We build foundry handling equipment to order for small iron foundries, each with its own floor plan.
They need a hydraulic ladle pouring manipulator: a standing machine that carries a two-spout ladle from furnace to moulds, so that nobody pours from a crane hook.

1. Volume: 60 a year, built singly to order.
2. Load: 500 kg gross on the ladle's carrier. The ladle is for 260 kg of iron. Customers line it themselves, 30 to 50 mm thick.
3. Reach: from 2.2 m to 3.8 m, pedestal axis to ladle centre, at every height and all round. It must be able to keep turning the same way all shift.
4. Lift: at least 1,100 mm with the ladle level, in 20 s or less, plus a slow creep that is the same full or empty.
5. Operation: one person does the whole pour with both hands on the machine, behind a heat shield at least 1.2 m from the ladle's centre. Tipping takes no more than 250 N at each hand. Every joint stays where it is left.
6. Filled to 50 mm below the rim, the ladle must not tip over when released. It must lock upright and part tilted.
7. Hydraulics to ISO 4413. A burst hose or power failure must not drop the load, and one person must be able to lower it without power within 2 minutes.
8. Site: our hollow pedestals are 600 mm high, with 24 holes for M12 screws from below on a 298 mm circle, and a hatch. Supply is 380 V, 50 Hz, three-phase. Power and signals come up inside from a separate control cabinet, which we supply.
9. Surroundings: liquid iron, radiant heat, splashes and sand dust.
10. Mass: at most 1,300 kg without the pedestal, for customers' 1.5 t cranes.
11. Cost: EUR 16,000 in parts and labour, without the cabinet.

---

## What a full ladle at full reach asks

I start from 500 kg at 4.67 m, the reach that the layout below gives with the boom level. The masses of the arms are estimates.

- Overturning at the base: about 34 kN m, of which the load gives 500 × 9.81 × 4.665 = 22.9.
- Arm folded sideways: about 15 kN m, which twists the boom.
- Lifting: (500 + 257) kg × 9.81 × 2.08 m + 247 kg × 9.81 × 1.04 m = 18 kN m, with the boom level.

## Raising the ladle without tipping it

| Option | At these limits | Verdict |
|---|---|---|
| Single pivoted boom | tips the ladle by the boom's 36° | spills |
| Carriage on a mast | 34 kN m on rollers 0.6 m apart is 57 kN each, on tracks in sand dust | loses |
| Counterweighted boom | 18 kN m at 1 m behind the column is 1.8 t | breaks the mass limit |
| Parallelogram, one cylinder | level at every height; loses 0.39 m of reach at the top | chosen |

Two links, 2,080 mm between pins and 180 mm apart, swing from -0.6° to 35.7°. The ladle rises 2,080 × (sin 35.7° + sin 0.6°) = 1,230 mm.

## Reaching the near moulds

A trolley on a straight boom would cover the radii, but its rollers would run in dust above liquid iron. A vertical elbow hinge has sealed bearings instead. The outer arm is 1,765 mm long, and a swivel at its end carries the ladle 640 mm out.

With the elbow at 90° the nearest point is 2.23 m, which misses the brief. The hinge therefore stands 100 mm ahead of its block, so the arm can fold to 103° before it touches the polyurethane buffers. That brings the ladle in to 1.9 m.

## A boom that is twisted as well as bent

If one link took all 15 kN m of twist, its 12 mm box would see 15e6 / (2 × 138 × 108 × 12) = 42 MPa. The same plates as an open section would see about 670 MPa. Both links are closed boxes.

The lower link is 205 mm deep over the cylinder's lug, where it bends most, and tapers to both ends. The outer arm follows its moment too: 216 mm deep at the root (15e6 / 295,000 = 51 MPa), 120 mm at the knee.

## What each joint carries

Only the lift is powered. Motors and gears on the other joints would eat the cost aim, and hands can move them: the slewing ring's friction, some 300 N m by estimate, is about 95 N at the grips with the arm straight.

| Joint | Asked | Given |
|---|---|---|
| Slew | 34 kN m; 4 × 34 / (24 × 0.298) = 19 kN per pedestal screw | four-point ball ring; M12 class 10.9, about 60 kN preload |
| Lift | 24 kN at worst, near 20°, where the lever is 0.70 m; 26 with 10% friction | 70 mm bore: 28.9 kN at 7.5 MPa, 36.6 at the 9.5 MPa relief |
| Elbow | 15 kN m over 0.206 m = 73 kN per bearing | two 32013 tapered bearings, static rating above 100 kN |
| Swivel | 3.6 kN m | 75 mm neck, 87 MPa |
| Tilt | 4.9 kN × 0.5 m = 2.45 kN m | 58 mm shaft in 42CrMo4: 128 MPa, about 140 with the fork's weight |

Friction holds the unpowered joints: the ring's own at the slew, and a sprung bronze clamp at elbow and swivel, about 85 N m each. Elbow and tilt need a brake besides.

## A ladle that two hands can tip

A worm gear would hold the ladle at any tilt, but it takes a hand off the grips and adds cost. I let the ladle balance itself. Its mounts sit 35 mm above its middle, so by estimate it is neutral when upright and full, and otherwise rights itself with up to 81 N m. A sprung pad adds 9 N m of drag. Grips 600 mm apart then need 90 / 0.6 = 150 N each. At 410 mm they would need 220 N, and 292 N with a ladle that holds 260 kg inside 50 mm of lining.

A 12 mm pin locks the tilt in 24 holes, every 15°. On a 90 mm radius that leaves webs of 2π × 90 / 24 − 12.5 = 11 mm; 36 holes would leave only 3.2, too thin for a ladle that falls back on to the pin. The disc is hardened as well. A lever at the left grip draws the pin by a Bowden cable. A radio transmitter sits over the right grip, so lifting and tipping need no change of hands. The shield stands 1,385 mm from the ladle's centre.

## Oil that cannot let go

A 6 cm³ pump at 1,400 rpm gives 8.4 L/min. The cylinder takes 28.9 kN × 0.036 m/s = 1.05 kW, so a 1.5 kW motor suits. A proportional valve on a pressure compensator keeps the creep at 15 mm/s whatever the load.

The counterbalance valve is bolted straight on the cylinder's lower port, so no hose carries the standing load. A needle valve with a 0.8 mm orifice bypasses it for lowering by hand. A second relief, 2.5 MPa, limits how hard the boom can press down a ladle that has landed.

## Current and hoses round a column that never stops turning

The power pack rides on a shelf behind the column, so no oil crosses the slew. Current and signals pass through a slip ring in the slewing ring's open centre, then up the column to a junction box on the tank. Two hoses run round the column to the cylinder, and a third goes on up its barrel.

## Sixty a year without patterns

Castings would need patterns that 60 sets a year pay back slowly. Laser-cut plate needs none, and each order can start from a nest of plates. Welding distorts, so bearing seats, pin bores and flange faces are finished afterwards.

| Pieces | Material | Process |
|---|---|---|
| Column, links, block, arms | S355; shelf and its braces S235 | laser-cut, bent or sawn, welded, then bored |
| Arm root, barrel, sleeve, hubs | S355 | turned |
| Link pins, tilt shaft | 42CrMo4 | turned, ground |
| Index disc | C45 | turned, drilled, induction hardened |
| Link bushes; drag clamps | phosphor bronze | turned; laser-cut, milled |
| Fork rods | S355 hexagon bar | turned, welded into pads |
| Ladle | S235; lining anchors stainless 304 | laser-cut, rolled, folded, welded; anchors bent from flat wire |
| Tank | S235 | laser-cut, folded, welded |
| Elbow buffers | TPU | sawn, drilled |

Bought: slewing ring, slip ring, bearings, seals, cylinder, motor, pump, valves, filter, cooler, transmitter.

## Building and servicing it

1. Screw the column on the slewing ring; fit the slip ring from below.
2. Pin on links and elbow block. Welded forks vary by up to 2 mm, so shims are picked to leave 1 mm of end play.
3. Pin in the cylinder; hang the outer arm, swivel, drop arm and tilt head.
4. Fit lock, handle and fork; slide the ladle on its two rods and tighten two nuts.
5. Build the power pack on its lid, close the tank with it and set it on the shelf.

The slip ring comes out downward through the pedestal. A 220 × 120 mm hatch reaches strainer and pump without lifting the lid. The drag clamps come off with the bearings in place.

## Check against the brief

| Need | Verdict |
|---|---|
| 60 a year | met: no casting patterns or moulds |
| 500 kg gross | by calculation the cylinder lifts it over the whole stroke; the structure is to be load-tested |
| 260 kg of iron | met with 30 mm of lining; **missed** with 50 mm, which leaves about 190 kg; the shell must grow wider, and the fork with it, to hold 260 kg inside 50 mm, with balance and tipping force worked out anew |
| 2.2 to 3.8 m, all round | met: 1.9 m at the near limit, 4.27 m at the top of the lift |
| 1,100 mm in 20 s | met: 1,230 mm in about 13 s at the valve's 8 L/min |
| Even creep | 15 mm/s set; to be tested |
| One person, both hands on it | lift, tilt and lock are worked from the grips; **missed** at the top of the lift, where the grips stand 2.04 m above the floor, and the upper one 2.38 m once the ladle is tipped by 90°; grips and shield must reach lower there, by a linkage to be worked out, at extra cost |
| Shield at 1.2 m | distance met: 1.385 m; cover **missed**: the plate is 735 × 270 mm, and with the ladle at its lowest its top is 0.94 m above the floor, below chest and face; it must be taller and cover the operator at every tilt, to a size to be worked out |
| 250 N per hand | 150 N estimated; with the larger ladle, if its righting moment grows as its capacity does, (81 × 260 / 190 + 9) / 0.6 = 200 N; to be tested |
| Joints stay put | **missed** at the elbow, and at the tilt between two lock holes, until each has a brake; the others to be tested |
| Ladle doesn't tip; locks | locks every 15°; balance to be tested |
| Load held; lowered in 2 min | held at the cylinder; about 55 s at an estimated 23 mm/s, to be tested |
| ISO 4413 | to be assessed |
| Pedestal and supply | met: 24 × M12 on 298 mm; 380 V |
| Heat and dust | shield, seals behind steel lips; to be tested; oil from a burst hose could catch fire on the iron, so a fire-resistant fluid must be chosen, and pump and seals checked for it |
| 1,300 kg | 1,100 kg estimated; to be weighed |
| EUR 16,000 | not costed; served by one powered joint and by laser-cut weldments, but the brakes at elbow and tilt, the grips' linkage and the taller shield add to it |

Weak spots:

- Friction alone holds the elbow. 85 N m against 15 kN m is a lean of 0.3°, so the pedestal must be levelled well. The loaded boom's twist leans the hinge too, so the elbow needs a brake that holds, during the pour too, until the operator releases it from the grips. Its torque, and the way its release crosses swivel and tilt, have to be worked out; it adds cost.
- Filled 20 mm too high, the ladle is top-heavy by about 4 N m, and with the lock open only the drag holds it. The mounts must sit higher, by a height to be worked out; with the grips 600 mm apart, that may add at most 50 N to the 200 at each hand.
- Between two holes the ladle can fall back 15° on to the lock pin, by estimate with up to 15 kN and 450 MPa in the pin. That blow is to be tested. Nor can 9 N m of drag hold the ladle there against 81, so the tilt needs a brake that grips at any angle until the lock's lever is squeezed; its torque is to be worked out.
- At its lowest the ladle hangs 18 mm below the pedestal's top, so the machine can't stand on a bare floor.

The model that follows doesn't have the grips' linkage, the brakes at elbow and tilt, the higher mounts, the taller shield or the larger ladle yet. The first four hold up its release, since liquid iron could hurt someone. So does the larger ladle, since the brief asks for 260 kg with up to 50 mm of lining.

design.py (build123d, millimetres) builds the pieces and their assembly, and ends with product, the parts list, where each made piece names the folder of its shop programs. Its other words: bodies: what moves as one, the first standing still; joins: how the copies of a body hold; joints: a tree, each at 0 in the pose drawn; stops: copies that meet at the end of a range; loops: pins that close a linkage; couples: gears, screws, belts and cables; springs: their two ends; cables: drawn only; order: each copy with the way it comes from, and how far; show: about six seconds of the product at work; stands: false if it is held, hung or bolted down; mounted: what a wall, door or bench holds; bends: pressed aside as the other moves; carries: the load of its use; yearly: how many are made in a year; spec: the ratings, loads, sizes and flows of such a product; drives: what moves each axis; tools: tool points with their payload. Part 1 of 5:

FILE: design.py
"""Hydraulic ladle pouring manipulator for 500 kg gross on the fork: slewing column, parallelogram lift, elbow, swivel, hand tilt and a two-spout ladle for 260 kg of iron."""
from functools import cache
from math import acos, asin, atan2, cos, degrees, hypot, radians, sin, sqrt, tan

from build123d import *


# Axes: x runs out along the boom, z up from the slewing ring's foot
SLEW_ANGLE, ELBOW_ANGLE = -90, -25
PIN_Z, PIN_GAP, LINK_L = 1310, 180, 2080
ELBOW_OFFSET, ARM_L = 180, 1765
TILT_Z, LADLE_X = 265, 640
ELBOW_X, ELBOW_Z = LINK_L + ELBOW_OFFSET, PIN_Z + PIN_GAP / 2

# Shop allowances
EDGE, WELD_GAP, SNIPE = 1, 0.2, 12
RUNNING, SLIP, PRESS = 0.05, 0.1, 0.08
CONE_FIT, CUP_FIT, SEAL_SQUEEZE = 0.03, 0.045, 0.8  # n6 and P7 for heavily loaded tapered bearings
HUB_FIT = 0.05  # r6 in the fork hub's H7 bore
PITCH = {5: 0.8, 6: 1, 8: 1.25, 10: 1.5, 12: 1.75, 16: 2, 20: 2.5}
CLEAR = {5: 5.5, 6: 6.6, 8: 9, 10: 11, 12: 13.5, 16: 17.5}
NIPPLE_THREAD, PORT_THREAD, GLAND_THREAD = (10, 1), (18, 1.5), (32, 1.5)

# Slewing ring and slip ring
RING_D, RING_BORE, RING_H, RING_STEP, RING_GAP = 448, 262, 56, 11, 3
BALL_CIRCLE, BALL_D, BALLS = 355, 25, 40
RING_SCREWS, OUTER_CIRCLE, INNER_CIRCLE, RING_THREAD_L = 24, 412, 298, 26
BRIDGE_W, BRIDGE_T, BRIDGE_D, SOCKET_D, SLIP_SCREW_R = 70, 6, 130, 36, 49
SLIP_D, SLIP_H, SLIP_FOOT, SLIP_RIB, SLIP_FLOAT = 80, 100, 6, 20, 1
SLIP_TOP, SLIP_PLUG_D, SLIP_PLUG_L = SLIP_H + 24, 27, 55

# Column
FLANGE_D, FLANGE_T = 455, 22
PILOT_D, PILOT_H, FLANGE_DRAIN_D, FLANGE_DRAIN_R = BALL_CIRCLE + RING_GAP - 2 * SLIP, 3, 8, 120
COLUMN_D, COLUMN_WALL = 325, 20
FOOT_GUSSETS, FOOT_GUSSET = 6, (45, 55, 10)
ROOF_Z, ROOF_T, ROOF_W, ROOF_FRONT, ROOF_REAR = 1126, 15, 340, 185, -525
ROOF_GUSSET, ROOF_GUSSET_Y = (305, 120, 10), 80
CHEEK_T, CHEEK_GAP, CHEEK_W, CHEEK_SHOULDER, CHEEK_R = 20, 160, 356, 95, 68
RIB, RIB_X = (62, 205, 15), 80
TIE_D, TIE_X = 38, -45
PAD_W, PAD_H, PAD_X = 130, 120, 182
LUG_T, LUG_GAP, LUG_L, LUG_R = 20, 46, 88, 48
FOOT_X, FOOT_Z = PAD_X + LUG_L, 272
SHELF_Z, SHELF_T, SHELF_W, SHELF_FRONT, SHELF_REAR = 416, 6, 444, -140, -572
RAIL, RAIL_T, RAIL_Y, RAIL_L = 40, 4, 163, 420
BRACE_W, BRACE_T, BRACE_Y, BRACE_Z, BRACE_ANGLE = 40, 12, 133, 170, 32
GLAND_Z, EARTH_Z, DRAIN_WINDOW_D = 783, 840, 50
COLUMN_R, COLUMN_Z = COLUMN_D / 2, RING_H + FLANGE_T
COLUMN_L = ROOF_Z - ROOF_T - COLUMN_Z
BRACE_X = -sqrt(COLUMN_R**2 - BRACE_Y**2)
BRACE_L = (SHELF_Z - SHELF_T - RAIL_T - BRACE_Z) / sin(radians(BRACE_ANGLE))
BRACE_BEVEL = degrees(atan2(BRACE_Y, -BRACE_X * cos(radians(BRACE_ANGLE))))

# Lift links
LINK_W, LINK_H, LINK_T, LINK_BEND_R = 150, 120, 12, 36
BELLY, BELLY_L, LUG_X, LUG_PAD_T = 145, 150, 765, 12
LINK_VENTS, VENT_D = ((290, 5), (1865, 15)), 12
DIAPHRAGM_T = 8
BUSH_D, BUSH_L, BUSH_FLANGE_D, BUSH_FLANGE_T = 60, 55, 80, 3
# A welded fork may be 2 over or under its width: the pins are that much longer and 1 more, and the shims are picked to leave 1 of end play
PIN_SPARE, LINK_SHIM, EYE_SHIM = 3, (50.5, 80, 1.5), (30.2, 42, 1.5)
PIN_D, PIN_HEAD_D, PIN_HEAD_T, PIN_TAIL, HEEL_NOSE, HEEL_CENTRE_D = 50, 70, 10, 16, 12, 8
RAM_PIN_D, RAM_PIN_HEAD_D, RAM_PIN_HEAD_T = 30, 42, 6
GREASE_DEPTH, GREASE_CROSS_D, HEAD_FILLET, SLOT_FILLET = 105, 5, 0.8, 0.5
KEEPER_L, KEEPER_W, KEEPER_T, KEEPER_SCREWS, KEEPER_BITE, KEEPER_SLOT = 80, 25, 6, 50, 6, 7
WEB_H, LINK_FLANGE_W = LINK_H - 2 * LINK_T, LINK_W - LINK_T  # a flange covers half of each web's edge, which leaves a corner for the fillet
WEB_TIP = sqrt((LINK_H / 2) ** 2 - (WEB_H / 2) ** 2)
BELLY_LINE = [(WEB_TIP, -WEB_H / 2), (LUG_X - BELLY_L / 2, LINK_T - BELLY), (LUG_X + BELLY_L / 2, LINK_T - BELLY), (LINK_L - WEB_TIP, -WEB_H / 2)]
CHEEK_Y, LUG_Y = CHEEK_GAP / 2 + CHEEK_T, LUG_GAP / 2 + LUG_T
PIN_L, RAM_PIN_L = 2 * CHEEK_Y + PIN_SPARE, 2 * LUG_Y + PIN_SPARE
EYE_Z = PIN_Z - BELLY - LUG_PAD_T - LUG_L

# Cylinder 70/40 x 450
RAM_OD, RAM_BORE, ROD_D, STROKE, RAM_HOME = 83, 70, 40, 450, 8
RAM_START, RAM_END, RAM_NOSE, RAM_BASE, RAM_GLAND = 60, 850, 876, 25, 60
EYE_D, EYE_W, RAM_PORTS, BANJO_X = 64, 32, (100, 775), -66
EYE_BALL_D, EYE_SLEEVE_D, EYE_SLEEVE_L = 41, 36, 42
HOLD_FROM, HOLD_TO, HOLD_W, HOLD_T, HOLD_PORT_GAP, NEEDLE_THREAD = -20, 62, 60, 30, 36, (16, 1.5)  # the holding valve on the lower port
RAM_TIE_Z, RAM_PORT_X = 232, BANJO_X + 13
RAM_L = hypot(LUG_X - FOOT_X, EYE_Z - FOOT_Z)
RAM_ANGLE = degrees(atan2(EYE_Z - FOOT_Z, LUG_X - FOOT_X))

# Elbow
BLOCK_H, BLOCK_REAR, BLOCK_FRONT, BLOCK_PLATE_T = 316, -70, 80, 15
EAR_T, EAR_GAP, EAR_W, EAR_R = 25, 247, 190, 68
ELBOW_CAP_D, ELBOW_COVER_D, ELBOW_CAP_T, ELBOW_SCREW_R = 116, 104, 10, 49
ELBOW_TIE_R, ELBOW_TIE_L, ELBOW_SHIM = 20, 18, (50, 62, 0.5)  # DIN 988
ELBOW_RANGE, BLOCK_RELIEF, BLOCK_RELIEF_H = 107, 8, 220
BUFFER_W, BUFFER_H, BUFFER_T, BUFFER_SLOPE, BUFFER_Y, BUFFER_Z = 30, 55, 20, 15, 50, 75
BUFFER_SCREW_GAP, BUFFER_FLOOR, BUFFER_POCKET_D = 28, 5, 14
ELBOW_BEARING, ELBOW_SEAL, ELBOW_SHOULDER = (65, 100, 23, 17.5), (80, 100, 10), 80  # 32013 and DIN 3760
ROOT_H, ROOT_BORE = 230, 90
EAR_L = ELBOW_OFFSET - BLOCK_FRONT

# Drag clamps of elbow and swivel; heights above the plate that they lie on
DRUM_D, DRUM_FROM, DRUM_TO = 124, 1.5, 11
CLAMP_D, CLAMP_T, CLAMP_GAP, CLAMP_EAR, CLAMP_SCREW_R, CLAMP_SCREW_Z, CLAMP_SCREW_L, CLAMP_HOLE_D = 148, 10, 6, (174, 16), 80, 5.3, 70, 5.3
CLAMP_LUG, PEG_R, PEG_TRAVEL = (30, 85), 76, 3
CLAMP_SPRING = (5.2, 10, 21.9)  # DIN 2093 A 10, as fitted

# Outer arm
ARM_W, ARM_T, ARM_BEND_R, STUB_L = 133, 8, 18, 152
ARM_SEAM = 5  # the webs stop short of the flanges' faces, which leaves a corner for the fillet
ARM_BOTTOM, ARM_ROOT_TOP, ARM_KNEE_TOP, KNEE_OUTER, KNEE_INNER = 1292, 1508, 1412, 165, 255
ARM_VENTS, ARM_DIAPHRAGMS = ((125, 1355), (1020, 1352)), (550, 1150)
ROUND_D, ROUND_T, ROUND_Z, ROUND_CIRCLE, ROUND_BOLTS = 260, 15, 1065, 225, 8
ROUND_STOCK = 3  # faced off both round flanges after welding
ARM_INSIDE, STUB_Z = ARM_W - 2 * ARM_T, ROUND_Z + ROUND_T
ARM_TIP = sqrt((ARM_W / 2) ** 2 - (ARM_INSIDE / 2) ** 2)
ARM_UNDER = [(ARM_TIP, ARM_BOTTOM), (ARM_L - KNEE_INNER, ARM_BOTTOM), (ARM_L - STUB_L / 2, ARM_BOTTOM - KNEE_INNER + STUB_L / 2), (ARM_L - STUB_L / 2, STUB_Z)]
ARM_OVER = [(ARM_L + STUB_L / 2, STUB_Z), (ARM_L + STUB_L / 2, ARM_KNEE_TOP - KNEE_OUTER - STUB_L / 2), (ARM_L - KNEE_OUTER, ARM_KNEE_TOP), (ARM_TIP + 0.5, ARM_ROOT_TOP)]
KNEE_SETBACK = ARM_T * tan(radians(22.5)) + WELD_GAP / 2  # top and front meet at their inner edges, and open into a V for the seam
ARM_TOP_LINE = [Vector(ARM_OVER[1]) + Vector(0, KNEE_SETBACK).rotate(Axis.Z, 45), *ARM_OVER[2:]]
ARM_SLOPE = (ARM_ROOT_TOP - ARM_KNEE_TOP) / (ARM_OVER[2][0] - ARM_OVER[3][0])

# Swivel, heights above the drop arm's cap
NECK_BEARING, SWIVEL_BEARING = (75, 105, 20, 16), (60, 95, 23, 17.5)  # 32915 below and 32012 above
SWIVEL_SEAL, LOCKNUT = (90, 105, 10), (60, 2, 80, 12)  # DIN 3760 and KMK 12
BARREL_D, BARREL_PILOT_D, BARREL_FROM, BARREL_TO, SWIVEL_SHOULDERS = 112, 116, DRUM_FROM, 134, (41, 104)
BARREL_BORES, BARREL_STEP, BARREL_COLLAR_D, FLANGE_GROOVE = (98, 86), 94, 130, 5
SPINDLE_FOOT_D, SPINDLE_FILLET, SPINDLE_STEP, SPINDLE_TOP = 104, 5, 98, 143
GREASE_CAP_T, GREASE_CAP_H = 1.2, 14
CONE_LOW, CONE_HIGH = SWIVEL_SHOULDERS[0] - NECK_BEARING[2], SWIVEL_SHOULDERS[1] + SWIVEL_BEARING[2]

# Drop arm and sleeve; x from the swivel axis, DROP_TOP from the floor, FOOT_JOINT from the tilt axis
DROP_W, DROP_WALL, DROP_R, DROP_TOP, DROP_VENT_Z = 130, 8, 10, 1036, 515
DROP_CAP_T, DROP_BEVEL = 25, 7
FOOT_L, FOOT_W, FOOT_T, FOOT_JOINT, FOOT_SCREW_X, FOOT_SCREW_Y = 210, 196, 15, 82, 88, 82
SADDLE_T, SADDLE_X, SADDLE_W = 15, 50, 170
SLEEVE_D, SLEEVE_REAR, SLEEVE_FRONT, CAP_SCREW_R = 108, -120, 140, 48
TILT_BEARING, TILT_SEAL = (60, 85, 17, 14), (58, 72, 8)  # 32912 and DIN 3760
TILT_SHIM_T, CAP_SPIGOT, CAP_RELIEF_D = 0.5, 4, 78
CAP_D, CAP_T, CAP_HUB_D, CAP_HUB_L = 112, 8, 80, 6
DROP_L = DROP_TOP - DROP_CAP_T - TILT_Z - FOOT_JOINT - FOOT_T
FOOT_SCREWS = [(i * FOOT_SCREW_X, j * FOOT_SCREW_Y) for i in (-1, 0, 1) for j in (-1, 0, 1) if i or j]

# Tilt shaft, lock and handle
NOSE_D, NOSE_X, TAIL_D, TAIL_X, SHAFT_REAR = TILT_SEAL[0], 262, 40, -135, -210
SHAFT_COLLAR_D, SHAFT_FILLET, SHAFT_RAMP = 68, 0.8, 3
KEY_W, KEY_H, KEY_L, KEY_DEPTH = 12, 8, 63, 5  # DIN 6885 A
DOG_SCREW_L, DOG_D, DOG_L, DOG_SEAT = 16, 7, 5, (7.5, 6)  # ISO 4028 M10 and its hole in the shaft
INDEX_D, INDEX_T, INDEX_HOLES, INDEX_HOLE_D, LOCK_R = 205, 10, 24, 12.5, 90
SPRING_PIN_D, SPRING_PIN_L, SPRING_PIN_WALL, SPRING_PIN_SLOT, SPRING_PIN_DEPTH = 6, 22, 1.2, 1, 14  # ISO 8752
LOCK_DISC_D, LOCK_DISC_T, LOCK_DISC_X, LOCK_HUB_D, LOCK_HUB_REAR = 200, 10, -215, 60, SHAFT_REAR
LOCK_TUBE_D, LOCK_TUBE_FRONT, LOCK_TUBE_L, LOCK_GUIDE_L, PLUG_THREAD, PLUG_L = 25, -132, 188, 35, (18, 1.5), 12
STAY_X, STAY_W, STAY_L, STAY_R = -151, 48, 97, 42
PLUNGER_D, PLUNGER_COLLAR_D, PLUNGER_COLLAR_L, PLUNGER_TIP, PLUNGER_TAPER = 12, 16, 20, -121, (9.5, 3)
SPRING_WIRE, SPRING_D, SPRING_COILS, SPRING_FREE = 2, 15, 24, 153
HANDLE_FLANGE_D, HANDLE_FLANGE_T, HANDLE_SCREW_R = 164, 12, 65
DRAG_TUBE_D, DRAG_TUBE_WALL, DRAG_PAD_D, DRAG_PAD_L, DRAG_SPRING, DRAG_SCREW = 25, 4, 16.5, 50, (8.5, 15.5, 32), (20, 35)
HANDLE_D, HANDLE_WALL, COLLAR_D, COLLAR_L = 45, 4, 60, 25
SHIELD_X, SHIELD_W, SHIELD_H, SHIELD_T, SHIELD_TOP = -745, 735, 270, 6, 92
GRIP_D, GRIP_L, GRIP_Y, GRIP_Z = 20, 205, 300, -38
LEVER_T, LEVER_L, LEVER_W, LEVER_ARM, LEVER_SWING, LEVER_BACK, LEVER_Y, PIVOT_D = 6, 120, 12, 26, 26, 35, 327, 8
LEVER_LUG_W, LEVER_LUG_T, ADJUSTER_L, ADJUSTER_OUT = 24, 8, 18, 8
RADIO_AT, RADIO_SIZE, RADIO_FOOT, RADIO_SCREW_R, RADIO_BUTTONS, RADIO_STOP = (-280, 15), (130, 46, 28), 6, 73, (-35, -5), 35
CONE_FRONT, CONE_REAR = SLEEVE_FRONT + TILT_SHIM_T - CAP_SPIGOT - TILT_BEARING[2], SLEEVE_REAR + CAP_SPIGOT + TILT_BEARING[2]
LOCK_STEP_X = LOCK_TUBE_FRONT - LOCK_GUIDE_L
PLUNGER_L = PLUNGER_TIP - LOCK_STEP_X - PLUNGER_TAPER[1]
SPRING_L = LOCK_TUBE_L - LOCK_GUIDE_L - PLUNGER_COLLAR_L - PLUG_L
INDEX_BACK, HANDLE_X = SLEEVE_REAR - INDEX_T, LOCK_DISC_X - HANDLE_FLANGE_T
DRAG_SPRING_X = INDEX_BACK - DRAG_PAD_L - DRAG_SPRING[2]
HANDLE_L, SHIELD_BACK = HANDLE_X - SHIELD_X, SHIELD_X - SHIELD_T

# Fork
FORK_HUB_D, FORK_HUB_END = 78, 363
END_PLATE_D, END_PLATE_T, WEDGE_WASHER = 76, 10, (17, 25.4, 3.4)  # DIN 25201-4
CROSS_X, CROSS_W, CROSS_H, CROSS_T = 335, 620, 200, 20
FORK_PAD_W, FORK_PAD_H, FORK_PAD_T, FORK_SCREW_Z, PAD_HOOK = 90, 250, 20, 78, (30, 80, 20)
FORK_Y, FORK_ROD_D, FORK_PITCH, FORK_ROD_L, FORK_ROOT_D = 255, 40, 7, 497, 50  # Tr40x7
FORK_THREAD_L, FORK_RELIEF_D, FORK_NUT_AF, FORK_NUT_L, FORK_FILLET, FORK_LEAD_IN = 98, 31.5, 60, 40, 3, 4
FORK_ROD_X = CROSS_X + CROSS_T + FORK_PAD_T
KEY_X = ((NOSE_X + FORK_HUB_END) / 2, (TAIL_X + SHAFT_REAR) / 2)

# Ladle, about its own axis; z from its mounts. With 30 of lining and 50 of freeboard it holds 260 kg of iron; with 50 of lining, for back-to-back heats, 190.
# So that it can't run away, its mounts sit 35 above its middle: with its free surface it is neutral when full and upright, and otherwise rights itself with up to 81 N m
LADLE_RIM_D, LADLE_FOOT_D, LADLE_RIM, LADLE_FOOT, LADLE_T, LADLE_BOTTOM_T, SEAM_GAP = 452, 416, 190, -252, 6, 8, 0.6
SPOUT_T, SPOUT_BEND_R, SPOUT_APEX, SPOUT_LAP = 5, 6, (0, 165, 0), 1.5
SPOUT_RIM = [(100, 202), (91, 286), (59, 338), (21, 362)]
MOUNT_D, MOUNT_WALL, MOUNT_REAR, MOUNT_FRONT, MOUNT_LEAD_IN = 60, 8, -200, 150, 3
MOUNT_BORE = MOUNT_D - 2 * MOUNT_WALL  # loose on the rods, for welding tolerance and the hot shell's growth
WING_L, WING_T, WING_Z = 264, 8, 18
ANCHOR_W, ANCHOR_T, ANCHOR_FOOT, ANCHOR_LEG, ANCHOR_R, ANCHOR_ANGLE = 6, 2, 16, 12, 4, 60
STEAM_VENTS, STEAM_VENT_D, STEAM_VENT_R = 8, 8, 150  # let the lining dry
ANCHOR_ROWS, ANCHORS_ROUND = (120, 40, -45, -130, -215), 12
LADLE_TAPER = (LADLE_RIM_D - LADLE_FOOT_D) / 2 / (LADLE_RIM - LADLE_FOOT)
LADLE_LEAN = degrees(atan2(LADLE_TAPER, 1))

# Power pack; plan positions from the column's axis
TANK_X, TANK_L, TANK_W, TANK_H, TANK_T, TANK_BEND_R, TANK_LEG, TANK_FOOT = -382, 356, 424, 289, 3, 4, 40, 42
TANK_SCREWS = [(TANK_X + i * 145, j * 190) for i in (-1, 1) for j in (-1, 1)]
RIM_W, RIM_T, GASKET_T, GASKET_SQUEEZE, LID_T = 25, 8, 2, 0.4, 6
DRAIN_D, DRAIN_BOSS_D, DRAIN_BOSS_L = 20, 32, 16
BAIL_D, BAIL_L, BAIL_DROP, BAIL_STAND, BAIL_R, BAIL_X, BAIL_Z = 8, 85, 45, 26, 12, -395, 662
BAIL_PLATE, COOLER_BRACKET, COOLER_BRACKET_X = (110, 28), 45, 33
HATCH_W, HATCH_H, HATCH_R, HATCH_Z, HATCH_T = 220, 120, 15, 530, 8
GLASS_Y, GLASS_Z, GLASS_SPAN = 118, 635, 76
MOTOR_AT, MOTOR_FLANGE_D, MOTOR_FLANGE_T, MOTOR_CIRCLE, MOTOR_SPIGOT, MOTOR_SHAFT = (-385, -85), 200, 12, 165, 130, (24, 50)  # IEC 90 B5
MOTOR_D, MOTOR_L, MOTOR_COWL_L, WELD_SCREW_L = 172, 281, 95, 50
BELL_T, BELL_L, BELL_D, PUMP_SHAFT, PUMP_SCREWS, PUMP_PORT_Z = 15, 100, 140, (18, 35), (72, 96), -52
PUMP_PILOT_D, SUCTION_OUT, SUCTION_DOWN = 80, 44, 26
MANIFOLD_AT, MANIFOLD_W, MANIFOLD_FROM, MANIFOLD_TO, MANIFOLD_H = (-330, 140), 70, -50, 60, 90
VALVE_PORTS = {"P": (10.4, 0), "T": (-10.4, 0), "A": (0, -8.8), "B": (0, 8.7)}  # ISO 4401-03
VALVE_SCREWS = [(-15.5, -21.5), (-16.25, 19), (16.25, 19), (15.5, -21.5)]  # ISO 4401-03
OILWAY_D, PORT_DEPTH, HOSE_PORT_Z, UNDER_PORT_X = 7, 14, {"A": 33, "B": 69}, 17
MANIFOLD_SCREWS = [(i * 24, y) for i in (-1, 1) for y in (-37, 36)]
RELIEF_Z, RELIEF_DRAIN_Y, RELIEF_L = 51, -26, 70
RELIEF_SCREWS = [(y, RELIEF_Z + k * 15) for y in (-34, 12) for k in (-1, 1)]
SANDWICH_H, SANDWICH_L, VALVE_H, VALVE_W = 40, 84, 48, 46
CARTRIDGE_THREAD, CARTRIDGE_L = (20, 1.5), 18
COOLER_AT, COOLER_W, COOLER_L, COOLER_H, COOLER_PORT_Y, FAN_D = (-486, 122), 92, 232, 160, (43, -77), 124
COOLER_SCREWS = [(i * 22, j * (COOLER_L / 2 + 10)) for i in (-1, 1) for j in (-1, 1)]
RISER_X, RISER_D, RISER_BELOW, RISER_BORE = -390, 28, 20, 15
PIPE_D, PIPE_WALL, PIPE_R, PIPE_RISE, RETURN_SPAN, RETURN_ANGLE = 16, 2, 32, 66, 110, 37
FILTER_D, FILTER_H, FILTER_FLANGE_T, FILTER_SCREW_R, FILTER_INLET, FILTER_THREAD = 62, 40, 8, 42, 53, (52, 2)
BOWL_D, BOWL_L, BOWL_PIPE_L, ELEMENT_D, ELEMENT_L = 52, 110, 105, 40, 110
BOX_AT, BOX_SIZE, BOX_SCREW_Y, FILLER_AT = (-263, 26), (70, 120, 90), 53, (-258, -160)
TERMINALS, EARTH_AT, LUG_THICK = (36, 80, 30), (-350, 45), 1
BOX_GLANDS = [(0, -14, 10), (17, 13, 6), (17, 38, 6), (-17, 38, 6), (-17, 13, 4), (19, -38, 4)]  # motor, two coils, fan, two earth wires
HOSE_D, ADAPTER_L, FERRULE_L = 17, 26, 52
RIM_Z = SHELF_Z + TANK_H
LID_Z = RIM_Z + RIM_T + GASKET_T - GASKET_SQUEEZE + LID_T
LID_SCREWS = [(TANK_X + i * (TANK_L - RIM_W) / 2, j * (TANK_W - RIM_W) / 2) for i in (-1, 1) for j in (-1, -1 / 3, 1 / 3, 1)] + [(TANK_X, j * (TANK_W - RIM_W) / 2) for j in (-1, 1)]
TANK_SECTION = [(-TANK_L / 2, TANK_H), (-TANK_L / 2, TANK_LEG), (TANK_L / 2, TANK_LEG), (TANK_L / 2, TANK_H)]
TANK_END_SECTION = [(0, TANK_H), (0, 0), (TANK_FOOT, 0)]
RISER_AT = (RISER_X, COOLER_AT[1] + COOLER_PORT_Y[0])
FILTER_AT = (COOLER_AT[0] + RETURN_SPAN * cos(radians(RETURN_ANGLE)), COOLER_AT[1] + COOLER_PORT_Y[1] + RETURN_SPAN * sin(radians(RETURN_ANGLE)) - FILTER_INLET)
RETURN_DROP = COOLER_H - FILTER_H
PIPE_SPAN = RISER_X - COOLER_AT[0]

UP, DOWN = (Align.CENTER, Align.CENTER, Align.MIN), (Align.CENTER, Align.CENTER, Align.MAX)
CUT = Mode.SUBTRACT


# ---------------------------------------------------------------- sketches and features that pieces share

def outline(points, radii=None):
    """A closed sketch through the points; radii rounds the corners named by their number."""
    face = Face(Wire.make_polygon(points))
    for k, radius in (radii or {}).items():
        face = face.fillet_2d(radius, [min(face.vertices(), key=lambda v: (Vector(v) - Vector(points[k])).length)])
    return face if face.normal_at().Z > 0 else -face


def half_section(outside, inside=None, edge=EDGE, own=None):
    """Half the section of a turned piece. Both lists hold (diameter, from z, to z); every outer corner is chamfered.
    own gives a corner, as (diameter, z), a size of its own: an outer one its chamfer, an inner one its radius."""
    inside, own = inside or [(0, outside[0][1], outside[-1][2])], own or {}
    names = [(d, z) for d, *ends in outside for z in ends] + [(d, z) for d, *ends in inside for z in ends][::-1]
    corners, points, radii = [Vector(d / 2, z) for d, z in names], [], {}
    for name, before, here, after in zip(names, corners[-1:] + corners, corners, corners[1:] + corners[:1]):
        a, b = before - here, after - here
        size = own.get(name, min(edge, 0.4 * a.length, 0.4 * b.length))
        if size and here.X and b.cross(a).Z > 0:
            points += [here + a.normalized() * size, here + b.normalized() * size]
        else:
            if own.get(name):
                radii[len(points)] = size
            points.append(here)
    return Plane.XZ * outline(points, radii)


def beside(line, by):
    """The line's points, moved to its left."""
    points = [Vector(p) for p in line]
    left = [Vector(0, 0, 1).cross(b - a).normalized() for a, b in zip(points, points[1:])]
    return [p + (m + n) * (by / (1 + m.dot(n))) for p, m, n in zip(points, left[:1] + left, left + left[-1:])]


def bent_section(line, t, radius):
    """The edge of a bent plate: one face follows the line, the metal lies to the left, radius is the inner one."""
    points, radii = [Vector(p) for p in line], {}
    for k in range(1, len(points) - 1):
        turns_left = (points[k] - points[k - 1]).cross(points[k + 1] - points[k]).Z > 0
        radii[k], radii[2 * len(points) - 1 - k] = (radius + t, radius) if turns_left else (radius, radius + t)
    return outline(points + beside(line, t)[::-1], radii)


def nosed(half_width, length, radius, shoulder=0):
    """A plate that rises from a base at y = -length to a round nose about the origin."""
    corner = Vector(half_width, shoulder - length)
    angle = atan2(corner.Y, corner.X) + acos(radius / corner.length)
    x, y = radius * cos(angle), radius * sin(angle)
    side = [(half_width, -length)] + [(corner.X, corner.Y)] * bool(shoulder) + [(x, y)]
    with BuildSketch() as sketch:
        with BuildLine():
            Polyline([(-u, v) for u, v in side[::-1]] + side)
            ThreePointArc((x, y), (0, radius), (-x, y))
        make_face()
    return sketch.sketch


def gusset(base, height, toe):
    """A triangular rib with blunt toes and a sniped corner that clears the weld."""
    return outline([(SNIPE, 0), (base, 0), (base, toe), (toe, height), (0, height), (0, SNIPE)])


def rod_at(start, way, d, length, mode=Mode.ADD):
    with Locations(Plane(start, z_dir=way)):
        Cylinder(d / 2, length, align=UP, mode=mode)


def hexagon_at(start, way, flats, length, mode=Mode.ADD):
    extrude(Plane(start, z_dir=way) * Face(Wire.make_polygon([Vector(flats / sqrt(3), 0).rotate(Axis.Z, 60 * k) for k in range(6)])), length, dir=way, mode=mode)


def drilled(start, way, d, depth):
    """A blind hole that ends in the drill's point."""
    rod_at(start, way, d, depth, CUT)
    with Locations(Plane(Vector(start) + Vector(way) * depth, z_dir=way)):
        Cone(d / 2, 0, d / 2 / tan(radians(59)), align=UP, mode=CUT)


def tapped(start, way, d, depth, pitch=None):
    """A blind thread at its major diameter, drilled three pitches deeper."""
    pitch = pitch or PITCH[d]
    drilled(start, way, core(d, pitch), depth + 3 * pitch)
    rod_at(start, way, d, depth, CUT)


def core(d, pitch):
    return round(d - pitch + 0.01, 1)


def circle_of(count, radius, start=0):
    return [(radius * cos(radians(start + 360 * k / count)), radius * sin(radians(start + 360 * k / count))) for k in range(count)]


def moved(points, by):
    return [(x + by[0], y + by[1]) for x, y in points]


def keeper_offset(pin_d):
    return pin_d / 2 - KEEPER_BITE + KEEPER_W / 2


def keeper_screws(pin_d, x=0, y=0):
    return [(x + side * KEEPER_SCREWS / 2, y - keeper_offset(pin_d)) for side in (-1, 1)]


def holes(points, d):
    with Locations(*points):
        Hole(d / 2)


def pin_bores(points, d, t):
    """Bored holes in a plate, with a lead-in on both faces."""
    holes(points, d)
    with Locations(*points), Locations(Pos(0, 0, 0), Pos(0, 0, t) * Rot(180, 0, 0)):
        Cone(d / 2 + EDGE, d / 2, EDGE, align=UP, mode=CUT)


# ---------------------------------------------------------------- column

RING_HOLES = circle_of(RING_SCREWS, OUTER_CIRCLE / 2, 180 / RING_SCREWS)
FLANGE_DRAINS = circle_of(6, FLANGE_DRAIN_R)  # drain the column, and hold it while its seat is faced
BRIDGE_SCREWS = circle_of(2, INNER_CIRCLE / 2)
SLIP_SCREWS = circle_of(2, SLIP_SCREW_R, 90)
PEDESTAL_SCREWS = circle_of(RING_SCREWS, INNER_CIRCLE / 2, 180 / RING_SCREWS)


def slip_ring_way():
    """The opening that the slip ring's rotor and its driving rib pass through, with room to float"""
    with BuildSketch() as sketch:
        Circle(SLIP_D / 2 + 2 * SLIP_FLOAT)
        with Locations((SLIP_D / 2, 0)):
            Rectangle(32, SLIP_RIB + 2 * SLIP_FLOAT)
    return sketch.sketch


def make_slip_ring_bridge():
    with BuildPart() as part:
        with BuildSketch():
            RectangleRounded(INNER_CIRCLE + 30, BRIDGE_W, 10)
            Circle(BRIDGE_D / 2)
            add(slip_ring_way(), mode=CUT)
        extrude(amount=BRIDGE_T)
        holes(SLIP_SCREWS, 5)
        with Locations(*[(x, y, BRIDGE_T) for x, y in BRIDGE_SCREWS]):
            CounterSinkHole(CLEAR[5] / 2, 5.6, counter_sink_angle=90)
    return part.part


def make_base_flange():
    """The slewing ring's seat is faced after welding, which leaves a pilot for the outer ring's bore."""
    with BuildPart() as part:
        Cylinder(FLANGE_D / 2, FLANGE_T, align=UP)
        Cylinder(PILOT_D / 2, PILOT_H, align=DOWN)
        extrude(slip_ring_way(), FLANGE_T, both=True, mode=CUT)
        holes(RING_HOLES, CLEAR[12])
        holes(FLANGE_DRAINS, FLANGE_DRAIN_D)
    return part.part


def make_column_pipe():
    with BuildPart() as part:
        Cylinder(COLUMN_R, COLUMN_L, align=UP)
        Hole(COLUMN_R - COLUMN_WALL)
        rod_at((-COLUMN_R, 0, GLAND_Z - COLUMN_Z), (1, 0, 0), GLAND_THREAD[0], 2 * COLUMN_WALL, CUT)
        tapped((-COLUMN_R, 0, EARTH_Z - COLUMN_Z), (1, 0, 0), 6, 10)
    return part.part


def make_foot_gusset():
    with BuildPart() as part:
        extrude(gusset(*FOOT_GUSSET[:2], 5), FOOT_GUSSET[2])
    return part.part


def make_roof_plate():
    with BuildPart() as part:
        with BuildSketch():
            with Locations(((ROOF_FRONT + ROOF_REAR) / 2, 0)):
                RectangleRounded(ROOF_FRONT - ROOF_REAR, ROOF_W, 3)
        extrude(amount=ROOF_T)
    return part.part


def make_roof_gusset():
    length, height, t = ROOF_GUSSET
    with BuildPart() as part:
        extrude(outline([(SNIPE, 0), (length, 0), (length, 10), (25, height), (0, height), (0, SNIPE)], {3: 50}), t)
    return part.part


CHEEK_PINS = [(0, 0), (0, -PIN_GAP)]
CHEEK_H = PIN_Z + PIN_GAP - ROOF_Z
CHEEK_STUDS = [(side * RIB_X, RIB[1] / 2 - CHEEK_H) for side in (-1, 1)]  # hold the head on the boring fixture from inside; the ribs cover them
CHEEK_KEEPERS = [p for x, y in CHEEK_PINS for p in keeper_screws(PIN_D, x, y)]


def make_cheek():
    with BuildPart() as part:
        extrude(nosed(CHEEK_W / 2, CHEEK_H, CHEEK_R, CHEEK_SHOULDER), CHEEK_T)
        pin_bores(CHEEK_PINS, PIN_D, CHEEK_T)
        holes(CHEEK_STUDS, 8)
    return part.part


def make_keeper_cheek():
    with BuildPart() as part:
        add(make_cheek())
        holes(CHEEK_KEEPERS, 8)
    return part.part


def make_cheek_rib():
    with BuildPart() as part:
        extrude(gusset(*RIB[:2], 10), RIB[2])
    return part.part


def make_tie_bar():
    with BuildPart() as part:
        Cylinder(TIE_D / 2, CHEEK_GAP, align=UP)
    return part.part


def make_column_pad():
    with BuildPart() as part:
        with BuildSketch():
            Rectangle(PAD_X, PAD_W, align=(Align.MIN, Align.CENTER))
            Circle(COLUMN_R + WELD_GAP, mode=CUT)
        extrude(amount=PAD_H)
    return part.part


def make_lug():
    with BuildPart() as part:
        extrude(nosed(LUG_R, LUG_L, LUG_R), LUG_T)
        pin_bores([(0, 0)], RAM_PIN_D, LUG_T)
    return part.part


def make_keeper_lug():
    with BuildPart() as part:
        add(make_lug())
        holes(keeper_screws(RAM_PIN_D), 8)
    return part.part


def make_shelf():
    with BuildPart() as part:
        with BuildSketch():
            with Locations(((SHELF_FRONT + SHELF_REAR) / 2, 0)):
                RectangleRounded(SHELF_FRONT - SHELF_REAR, SHELF_W, 3)
            Circle(COLUMN_R + WELD_GAP, mode=CUT)
        extrude(amount=SHELF_T)
        holes(TANK_SCREWS, CLEAR[10])
        holes([(TANK_X, 0)], DRAIN_WINDOW_D)
    return part.part


def make_shelf_rail():
    with BuildPart() as part:
        extrude(outline([(0, 0), (RAIL, 0), (RAIL, RAIL_T), (RAIL_T, RAIL_T), (RAIL_T, RAIL), (0, RAIL)]), RAIL_L)
    return part.part


def brace(hand):
    """Flat bar along z, mitred to the column at its foot and to the rail at its head."""
    slope, bevel = tan(radians(BRACE_ANGLE)), tan(radians(BRACE_BEVEL))
    with BuildPart() as part:
        with Locations((0, 0, BRACE_L / 2)):
            Box(BRACE_W, BRACE_T, BRACE_L + 4 * BRACE_W)
        split(bisect_by=Plane((0, 0, 0), z_dir=(-slope, hand * bevel, 1)))
        split(bisect_by=Plane((0, 0, BRACE_L), z_dir=(-1 / slope, 0, -1)))
    return part.part


def make_left_brace():
    return brace(1)


def make_right_brace():
    return brace(-1)


# ---------------------------------------------------------------- lift links

def make_link_boss():
    with BuildPart() as part:
        revolve(half_section([(LINK_H, 0, LINK_W)], [(BUSH_D, 0, LINK_W)]), Axis.Z)
    return part.part


def make_link_bush():  # pressing it in closes the bore to 50 H8
    with BuildPart() as part:
        revolve(half_section([(BUSH_D + PRESS, -BUSH_L, 0), (BUSH_FLANGE_D, 0, BUSH_FLANGE_T)], [(PIN_D + PRESS, -BUSH_L, BUSH_FLANGE_T)]), Axis.Z)
    return part.part


def link_web(under, radii=None):
    with BuildSketch() as sketch:
        add(outline(under + [(LINK_L - WEB_TIP, WEB_H / 2), (WEB_TIP, WEB_H / 2)], radii))
        with Locations((0, 0), (LINK_L, 0)):
            Circle(LINK_H / 2 + WELD_GAP, mode=CUT)
    return sketch.sketch


def make_upper_web():
    with BuildPart() as part:
        extrude(link_web([BELLY_LINE[0], BELLY_LINE[-1]]), LINK_T)
        holes(LINK_VENTS[1:], VENT_D)
    return part.part


def make_lower_web():
    with BuildPart() as part:
        extrude(link_web(BELLY_LINE, {1: LINK_BEND_R, 2: LINK_BEND_R}), LINK_T)
        holes(LINK_VENTS, VENT_D)
    return part.part


def make_link_flange():
    with BuildPart() as part:
        Box(LINK_L - 2 * WEB_TIP, LINK_FLANGE_W, LINK_T, align=UP)
    return part.part


def make_belly_flange():
    with BuildPart() as part:
        extrude(bent_section(BELLY_LINE[::-1], LINK_T, LINK_BEND_R), LINK_FLANGE_W / 2, both=True)
    return part.part


def diaphragm(width, height):
    """A bulkhead inside a box; its sniped corners clear the seams and let the cells breathe"""
    with BuildPart() as part:
        with BuildSketch() as sketch:
            Rectangle(width, height, align=(Align.CENTER, Align.MIN))
            chamfer(sketch.vertices(), SNIPE)
        extrude(amount=DIAPHRAGM_T)
    return part.part


def make_link_diaphragm():
    return diaphragm(LINK_W - 2 * LINK_T, WEB_H)


def make_belly_diaphragm():
    return diaphragm(LINK_W - 2 * LINK_T, WEB_H / 2 + BELLY - LINK_T)


def make_lug_pad():
    with BuildPart() as part:
        Box(BELLY_L - 20, LINK_FLANGE_W - 16, LUG_PAD_T, align=UP)
    return part.part


def keeper_slot(d):
    """The slot across a pin that its keeper enters; the pin's z = 0 is the face that the keeper lies on."""
    low, high, floor = (-KEEPER_T - KEEPER_SLOT) / 2, (KEEPER_SLOT - KEEPER_T) / 2, KEEPER_BITE - d / 2
    extrude(Plane.YZ * outline([(floor, low), (floor, high), (-d, high), (-d, low)], {0: SLOT_FILLET, 1: SLOT_FILLET}), d, both=True, mode=CUT)


def headed_pin(d, length, head_d, head_t):
    revolve(half_section([(d - RUNNING, -PIN_TAIL, length), (head_d, length, length + head_t)], own={(d - RUNNING, length): HEAD_FILLET}), Axis.Z)


def grease_way():
    drilled((0, 0, -PIN_TAIL), (0, 0, 1), core(*NIPPLE_THREAD), GREASE_DEPTH)
    rod_at((0, 0, -PIN_TAIL), (0, 0, 1), NIPPLE_THREAD[0], 10, CUT)
    rod_at((0, 0, GREASE_DEPTH - PIN_TAIL - GREASE_CROSS_D), (0, -1, 0), GREASE_CROSS_D, PIN_D, CUT)


def make_link_pin():
    with BuildPart() as part:
        headed_pin(PIN_D, PIN_L, PIN_HEAD_D, PIN_HEAD_T)
        keeper_slot(PIN_D)
        grease_way()
    return part.part


def make_heel_pin():
    with BuildPart() as part:
        revolve(half_section([(PIN_D - RUNNING, -PIN_TAIL, 2 * CHEEK_Y + HEEL_NOSE)]), Axis.Z)
        with Locations((0, 0, 2 * CHEEK_Y + HEEL_NOSE)):
            Cone(0, HEEL_CENTRE_D / 2, HEEL_CENTRE_D / 2, align=DOWN, mode=CUT)
        keeper_slot(PIN_D)
        grease_way()
    return part.part


def make_cylinder_pin():
    with BuildPart() as part:
        headed_pin(RAM_PIN_D, RAM_PIN_L, RAM_PIN_HEAD_D, RAM_PIN_HEAD_T)
        keeper_slot(RAM_PIN_D)
    return part.part


def make_keeper():
    with BuildPart() as part:
        with BuildSketch():
            RectangleRounded(KEEPER_L, KEEPER_W, 3)
        extrude(amount=KEEPER_T)
        holes(circle_of(2, KEEPER_SCREWS / 2), CLEAR[8])
    return part.part


# ---------------------------------------------------------------- elbow

BLOCK_PINS = [(0, PIN_GAP / 2), (0, -PIN_GAP / 2)]
BLOCK_KEEPERS = [p for x, y in BLOCK_PINS for p in keeper_screws(PIN_D, x, y)]
ELBOW_SCREWS, ELBOW_TIES = circle_of(4, ELBOW_SCREW_R, 45), circle_of(4, ELBOW_TIE_R)
PEG_SLOT, EAR_SLOT = (DOG_D + SLIP, DOG_L + 1), [(0, side * PEG_TRAVEL - PEG_R) for side in (1, -1)]
ELBOW_CONE = ELBOW_SHOULDER + ELBOW_BEARING[2]
ELBOW_END, EAR_BORE = ROOT_H / 2 + CLAMP_T + EAR_T, ELBOW_SEAL[0]
ROOT_DRUM = (DRUM_D, EAR_T - ELBOW_END + DRUM_FROM, EAR_T - ELBOW_END + DRUM_TO)
BUFFER_SEATS, BUFFER_SCREWS = [(i * BUFFER_Y, j * BUFFER_Z) for i in (1, -1) for j in (1, -1)], circle_of(2, BUFFER_SCREW_GAP / 2, 90)
BLOCK_TAPPED = [(y, z + v) for y, z in BUFFER_SEATS for _, v in BUFFER_SCREWS]
ELBOW_PIN_TOP = ELBOW_END - ELBOW_SHIM[2]


def make_block_side():
    """Between the ears its front edge is set back, so that the arm ends its swing on the buffers alone"""
    front = [(BLOCK_FRONT, -BLOCK_H / 2), (BLOCK_FRONT, -BLOCK_RELIEF_H / 2 - BLOCK_RELIEF), (BLOCK_FRONT - BLOCK_RELIEF, -BLOCK_RELIEF_H / 2)]
    with BuildPart() as part:
        extrude(outline([(BLOCK_REAR, -BLOCK_H / 2), *front, *[(x, -z) for x, z in front[::-1]], (BLOCK_REAR, BLOCK_H / 2)], {0: 5, 3: 10, 4: 10, 7: 5}), CHEEK_T)
        pin_bores(BLOCK_PINS, PIN_D, CHEEK_T)
    return part.part


def make_keeper_side():
    with BuildPart() as part:
        add(make_block_side())
        holes(BLOCK_KEEPERS, 8)
    return part.part


def make_block_front():
    with BuildPart() as part:
        Box(CHEEK_GAP, BLOCK_H, BLOCK_PLATE_T, align=UP)
        holes(BLOCK_TAPPED, 6)
    return part.part


def make_elbow_buffer():
    """Polyurethane, 80 Shore A. The arm's web meets a pair flat, beside its flanges, at 103 degrees; they take 41 J in 6.5 mm with 13 kN"""
    fall = BUFFER_W / 2 * tan(radians(BUFFER_SLOPE))
    with BuildPart() as part:
        extrude(Plane.XZ * outline([(-BUFFER_W / 2, 0), (BUFFER_W / 2, 0), (BUFFER_W / 2, BUFFER_T - fall), (-BUFFER_W / 2, BUFFER_T + fall)]), BUFFER_H / 2, both=True)
        holes(BUFFER_SCREWS, CLEAR[6])
        for x, y in BUFFER_SCREWS:
            rod_at((x, y, BUFFER_FLOOR), (0, 0, 1), BUFFER_POCKET_D, BUFFER_T, CUT)
    return part.part


def peg_slot(ends, top):
    """Takes a drag clamp's peg, which it lets follow the wear toward the drum"""
    a, b = (Vector(end) for end in ends)
    extrude(Pos(0, 0, top) * Face(Wire([Edge.make_line(a, b)]).offset_2d(PEG_SLOT[0] / 2)), PEG_SLOT[1], dir=(0, 0, -1), mode=CUT)


def make_ear():
    with BuildPart() as part:
        extrude(nosed(EAR_W / 2, EAR_L, EAR_R), EAR_T)
        pin_bores([(0, 0)], EAR_BORE, EAR_T)
        holes(ELBOW_SCREWS, 8)
        peg_slot(EAR_SLOT, EAR_T)
    return part.part


def make_elbow_pin():
    """Drawn through the cones by studs in its end. It ties cap and cover over spacers and bearings; a shim on its top sets their preload."""
    with BuildPart() as part:
        revolve(half_section([(ELBOW_BEARING[0] + CONE_FIT, -ELBOW_END, ELBOW_PIN_TOP)]), Axis.Z)
        for x, y in ELBOW_TIES:
            tapped((x, y, -ELBOW_END), (0, 0, 1), 8, ELBOW_TIE_L)
            tapped((x, y, ELBOW_PIN_TOP), (0, 0, -1), 8, ELBOW_TIE_L)
    return part.part


def screwed_disc(d, screws):
    with BuildPart() as part:
        Cylinder(d / 2, ELBOW_CAP_T, align=UP)
        holes(screws, CLEAR[8])
    return part.part


def make_elbow_cap():
    """Screwed under the lower ear, it alone fixes the arm's height."""
    return screwed_disc(ELBOW_CAP_D, ELBOW_SCREWS + ELBOW_TIES)


def make_elbow_cover():
    """Floats 3 above the upper ear, so that the span of the welded ears doesn't reach the bearings."""
    return screwed_disc(ELBOW_COVER_D, ELBOW_TIES)


def make_elbow_spacer():  # slides through the ear's bore on to the cone, and is the seal's land
    length = ELBOW_END - ELBOW_CONE
    with BuildPart() as part:
        revolve(half_section([(EAR_BORE - RUNNING, 0, length)], [(ELBOW_BEARING[0] + CONE_FIT + RUNNING, 0, length)]), Axis.Z)
    return part.part


def drag_clamp_outline(bore):
    with BuildSketch() as sketch:
        Circle(CLAMP_D / 2)
        Rectangle(CLAMP_EAR[0], CLAMP_GAP + 2 * CLAMP_EAR[1])
        Rectangle(*CLAMP_LUG, align=(Align.CENTER, Align.MIN))
        Circle(bore / 2, mode=CUT)
        with Locations((0, CLAMP_GAP / 2)):
            Rectangle(2 * CLAMP_D, CLAMP_D, align=(Align.CENTER, Align.MAX), mode=CUT)
    return sketch.sketch


def make_drag_clamp():
    """One of two halves that sprung screws draw on to a dry drum with 1 kN each: about 85 N m. A dog-point screw, set in its lug with thread locker, keys it to the plate below.
    The screws take up wear, and the halves come off with the bearings left in place"""
    with BuildPart() as part:
        extrude(drag_clamp_outline(DRUM_D), CLAMP_T)
        holes([(0, PEG_R)], 10)
        for side in (-1, 1):
            rod_at((side * CLAMP_SCREW_R, 0, CLAMP_SCREW_Z), (0, 1, 0), CLAMP_HOLE_D, CLAMP_D, CUT)
    return part.part

# ---------------------------------------------------------------- outer arm

def make_arm_root():
    end, seat = ROOT_H / 2, ELBOW_BEARING[1] - CUP_FIT
    with BuildPart() as part:
        revolve(half_section([ROOT_DRUM, (ARM_W, ROOT_DRUM[2], end)], [(seat, ROOT_DRUM[1], -ELBOW_SHOULDER), (ROOT_BORE, -ELBOW_SHOULDER, ELBOW_SHOULDER), (seat, ELBOW_SHOULDER, end)]), Axis.Z)
        rod_at((0, 0, 0), (-1, 0, 0), NIPPLE_THREAD[0], ARM_W, CUT)
    return part.part


def make_arm_web():
    hollow, knee = ARM_BEND_R + ARM_SEAM, ARM_BEND_R + ARM_T - ARM_SEAM
    with BuildPart() as part:
        extrude(outline(beside(ARM_UNDER, ARM_SEAM) + beside(ARM_OVER, ARM_SEAM)[:-1] + [(ARM_TIP, ARM_ROOT_TOP - ARM_SEAM)], {1: hollow, 2: hollow, 6: knee}), ARM_T)
        holes(ARM_VENTS, VENT_D)
    return part.part


def arm_flange(line, root, inward):
    """A bent strip between the webs, scalloped to the root tube at the end named root."""
    way = (Vector(inward) - Vector(root)).normalized()
    with BuildPart() as part:
        extrude(bent_section(line, ARM_T, ARM_BEND_R), ARM_INSIDE / 2, both=True)
        with Locations(Plane(Vector(root) - way * ARM_TIP, z_dir=way.cross(Vector(0, 0, 1)))):
            Cylinder(ARM_W / 2 + WELD_GAP, 4 * ARM_T, mode=CUT)
    return part.part


def make_arm_top():
    return arm_flange(ARM_TOP_LINE, ARM_OVER[-1], ARM_OVER[-2])


def make_arm_front():
    with BuildPart() as part:
        Box(ARM_INSIDE, ARM_OVER[1][1] - KNEE_SETBACK - STUB_Z, ARM_T, align=(Align.CENTER, Align.MIN, Align.MIN))
    return part.part


def make_arm_bottom():
    return arm_flange(ARM_UNDER, ARM_UNDER[0], ARM_UNDER[1])


def arm_depth(x):
    return int(ARM_ROOT_TOP - ARM_SLOPE * (x + DIAPHRAGM_T - ARM_TIP) - ARM_BOTTOM - 2 * ARM_T)


def make_root_diaphragm():
    return diaphragm(ARM_INSIDE, arm_depth(ARM_DIAPHRAGMS[0]))


def make_knee_diaphragm():
    return diaphragm(ARM_INSIDE, arm_depth(ARM_DIAPHRAGMS[1]))


# ---------------------------------------------------------------- swivel and drop arm

ROUND_HOLES = circle_of(ROUND_BOLTS, ROUND_CIRCLE / 2, 180 / ROUND_BOLTS)
CAP_SCREWS, CAP_SLOTS = circle_of(6, CAP_SCREW_R), list(zip(circle_of(2, PEG_R - PEG_TRAVEL, -45), circle_of(2, DROP_W / sqrt(2), -45)))
SPRING_PINS = circle_of(len(CAP_SCREWS), CAP_SCREW_R, 180 / len(CAP_SCREWS))
SWIVEL_JOINT, SPINDLE_RELIEF = ROUND_Z - DROP_TOP, (CONE_HIGH - 6, CONE_HIGH - 1)
SPINDLE_SEATS = [(NECK_BEARING[0] + CONE_FIT, 0, SWIVEL_SHOULDERS[0] + 1), (SWIVEL_BEARING[0] + CONE_FIT, SPINDLE_STEP, SPINDLE_RELIEF[0])]


def make_round_flange():
    """Faced square to the elbow's axis, bored for the barrel's pilot and drilled, all in the welded arm."""
    with BuildPart() as part:
        add(washer(BARREL_PILOT_D, ROUND_D, ROUND_T))
        Cone(BARREL_PILOT_D / 2 + EDGE, BARREL_PILOT_D / 2, EDGE, align=UP, mode=CUT)
        holes(ROUND_HOLES, CLEAR[12])
    return part.part


def grooved_flange(stock=0):
    """The swivel's flange with a weld groove on each face; stock: what its top has before it is faced."""
    bore, top = BARREL_COLLAR_D + 2 * WELD_GAP, ROUND_T + stock
    with BuildPart() as part:
        revolve(half_section([(ROUND_D, 0, top)], [(bore, 0, top)], 0, {(bore, 0): FLANGE_GROOVE, (bore, top): FLANGE_GROOVE + stock}), Axis.Z)
    return part.part


def make_swivel_flange():
    """Welded to the barrel from both sides, then faced square to the bearing seats and drilled; a way from its rim greases the bearings"""
    with BuildPart() as part:
        add(grooved_flange())
        holes(ROUND_HOLES, CLEAR[12])
        rod_at((-ROUND_D / 2, 0, ROUND_T / 2), (1, 0, 0), core(*NIPPLE_THREAD), ROUND_D / 2, CUT)
        rod_at((-ROUND_D / 2, 0, ROUND_T / 2), (1, 0, 0), NIPPLE_THREAD[0], 10, CUT)
    return part.part


def make_swivel_barrel():
    (low, high), foot, top = SWIVEL_SHOULDERS, SWIVEL_JOINT - ROUND_T, SWIVEL_JOINT + ROUND_T
    with BuildPart() as part:
        revolve(half_section([(DRUM_D, BARREL_FROM, DRUM_TO), (BARREL_COLLAR_D, DRUM_TO, SWIVEL_JOINT), (BARREL_PILOT_D - SLIP, SWIVEL_JOINT, top), (BARREL_D, top + 2, BARREL_TO)],
                             [(NECK_BEARING[1] - CUP_FIT, BARREL_FROM, low), (BARREL_BORES[0], low, BARREL_STEP), (BARREL_BORES[1], BARREL_STEP, high), (SWIVEL_BEARING[1] - CUP_FIT, high, BARREL_TO)],
                             0.5, {(BARREL_PILOT_D - SLIP, top): 0}), Axis.Z)
        rod_at((0, 0, foot + ROUND_T / 2), (-1, 0, 0), GREASE_CROSS_D, BARREL_COLLAR_D, CUT)
    return part.part


def make_swivel_spindle():
    """3.6 kN m at rated load: 86 MPa in the neck, which runs in a radius into a foot that is bevelled for a weld from each side"""
    neck, head = SPINDLE_SEATS
    with BuildPart() as part:
        revolve(half_section([(SPINDLE_FOOT_D, -DROP_CAP_T, 0), neck, (NECK_BEARING[0] - 1, neck[2] + 2, SPINDLE_STEP), head, (LOCKNUT[0] - 3, *SPINDLE_RELIEF), (LOCKNUT[0], SPINDLE_RELIEF[1], SPINDLE_TOP)],
                             own={(SPINDLE_FOOT_D, -DROP_CAP_T): DROP_BEVEL, (SPINDLE_FOOT_D, 0): DROP_BEVEL, neck[:2]: SPINDLE_FILLET}), Axis.Z)
    return part.part


def make_swivel_spacer():  # bridges the spindle's radius, and is the seal's land
    bore = NECK_BEARING[0] + SLIP
    with BuildPart() as part:
        revolve(half_section([(SWIVEL_SEAL[0], 0, CONE_LOW)], [(bore, 0, CONE_LOW)], 0.5, {(bore, 0): SPINDLE_FILLET}), Axis.Z)
    return part.part


def make_drop_cap():  # lies on the tube's end, bevelled for a weld through the whole wall
    with BuildPart() as part:
        with BuildSketch():
            RectangleRounded(DROP_W, DROP_W, DROP_R)
        extrude(amount=DROP_CAP_T)
        chamfer(part.edges().group_by(Axis.Z)[0], DROP_BEVEL)
        Hole(SPINDLE_FOOT_D / 2 + WELD_GAP)
        for ends in CAP_SLOTS:
            peg_slot(ends, DROP_CAP_T)
    return part.part


def make_drop_tube():
    with BuildPart() as part:
        with BuildSketch():
            RectangleRounded(DROP_W, DROP_W, DROP_R)
            RectangleRounded(DROP_W - 2 * DROP_WALL, DROP_W - 2 * DROP_WALL, DROP_R - DROP_WALL, mode=CUT)
        extrude(amount=DROP_L)
        rod_at((0, -DROP_W / 2, DROP_VENT_Z), (0, 1, 0), VENT_D, 2 * DROP_WALL, CUT)
    return part.part


def bolted_plate(screw_hole, vent=0):
    with BuildPart() as part:
        with BuildSketch():
            RectangleRounded(FOOT_L, FOOT_W, 3)
        extrude(amount=FOOT_T)
        holes(FOOT_SCREWS, screw_hole)
        if vent:
            Hole(vent / 2)
    return part.part


def make_foot_plate():
    return bolted_plate(CLEAR[10], vent=40)


def make_sleeve_plate():
    return bolted_plate(10)


def make_saddle():
    top = FOOT_JOINT - FOOT_T
    with BuildPart() as part:
        with BuildSketch():
            add(outline([(-SADDLE_W / 2, top), (-SLEEVE_D / 2 - 5, 0), (SLEEVE_D / 2 + 5, 0), (SADDLE_W / 2, top)]))
            Circle(SLEEVE_D / 2 + WELD_GAP, mode=CUT)
        extrude(amount=SADDLE_T)
    return part.part


def make_sleeve():
    with BuildPart() as part:
        revolve(half_section([(SLEEVE_D, SLEEVE_REAR, SLEEVE_FRONT)], [(TILT_BEARING[1], SLEEVE_REAR, SLEEVE_FRONT)]), Axis.Z)
        for x, y in CAP_SCREWS:
            tapped((x, y, SLEEVE_FRONT), (0, 0, -1), 6, 14)
            tapped((x, y, SLEEVE_REAR), (0, 0, 1), 6, 14)
        for x, y in SPRING_PINS:
            drilled((x, y, SLEEVE_REAR), (0, 0, 1), SPRING_PIN_D, SPRING_PIN_DEPTH)
        rod_at((0, 0, 0), (1, 0, 0), NIPPLE_THREAD[0], SLEEVE_D, CUT)
    return part.part


def bearing_cap(outside):
    """A cap whose spigot bears on the bearing's cup only. Its seal sits behind a steel lip, out of the ladle's glare."""
    shaft, seat, width = TILT_SEAL
    with BuildPart() as part:
        revolve(half_section([(TILT_BEARING[1] - RUNNING, -CAP_SPIGOT, 0), *outside], [(CAP_RELIEF_D, -CAP_SPIGOT, 0), (seat, 0, width), (shaft + 1, width, outside[-1][2])], 0.5), Axis.Z)
        with Locations(*[(x, y, outside[0][2]) for x, y in CAP_SCREWS]):
            CounterSinkHole(CLEAR[6] / 2, 6.72, counter_sink_angle=90)
    return part.part


def make_front_cap():
    return bearing_cap([(CAP_D, 0, CAP_T), (CAP_HUB_D, CAP_T, CAP_T + CAP_HUB_L)])


def make_tilt_shim():  # under the front cap's flange; its thickness is picked to set the bearings' end play
    with BuildPart() as part:
        add(washer(TILT_BEARING[1] + 2 * WELD_GAP, SLEEVE_D, TILT_SHIM_T))
        holes(CAP_SCREWS, CLEAR[6])
    return part.part


INDEX_POINTS = circle_of(INDEX_HOLES, LOCK_R)
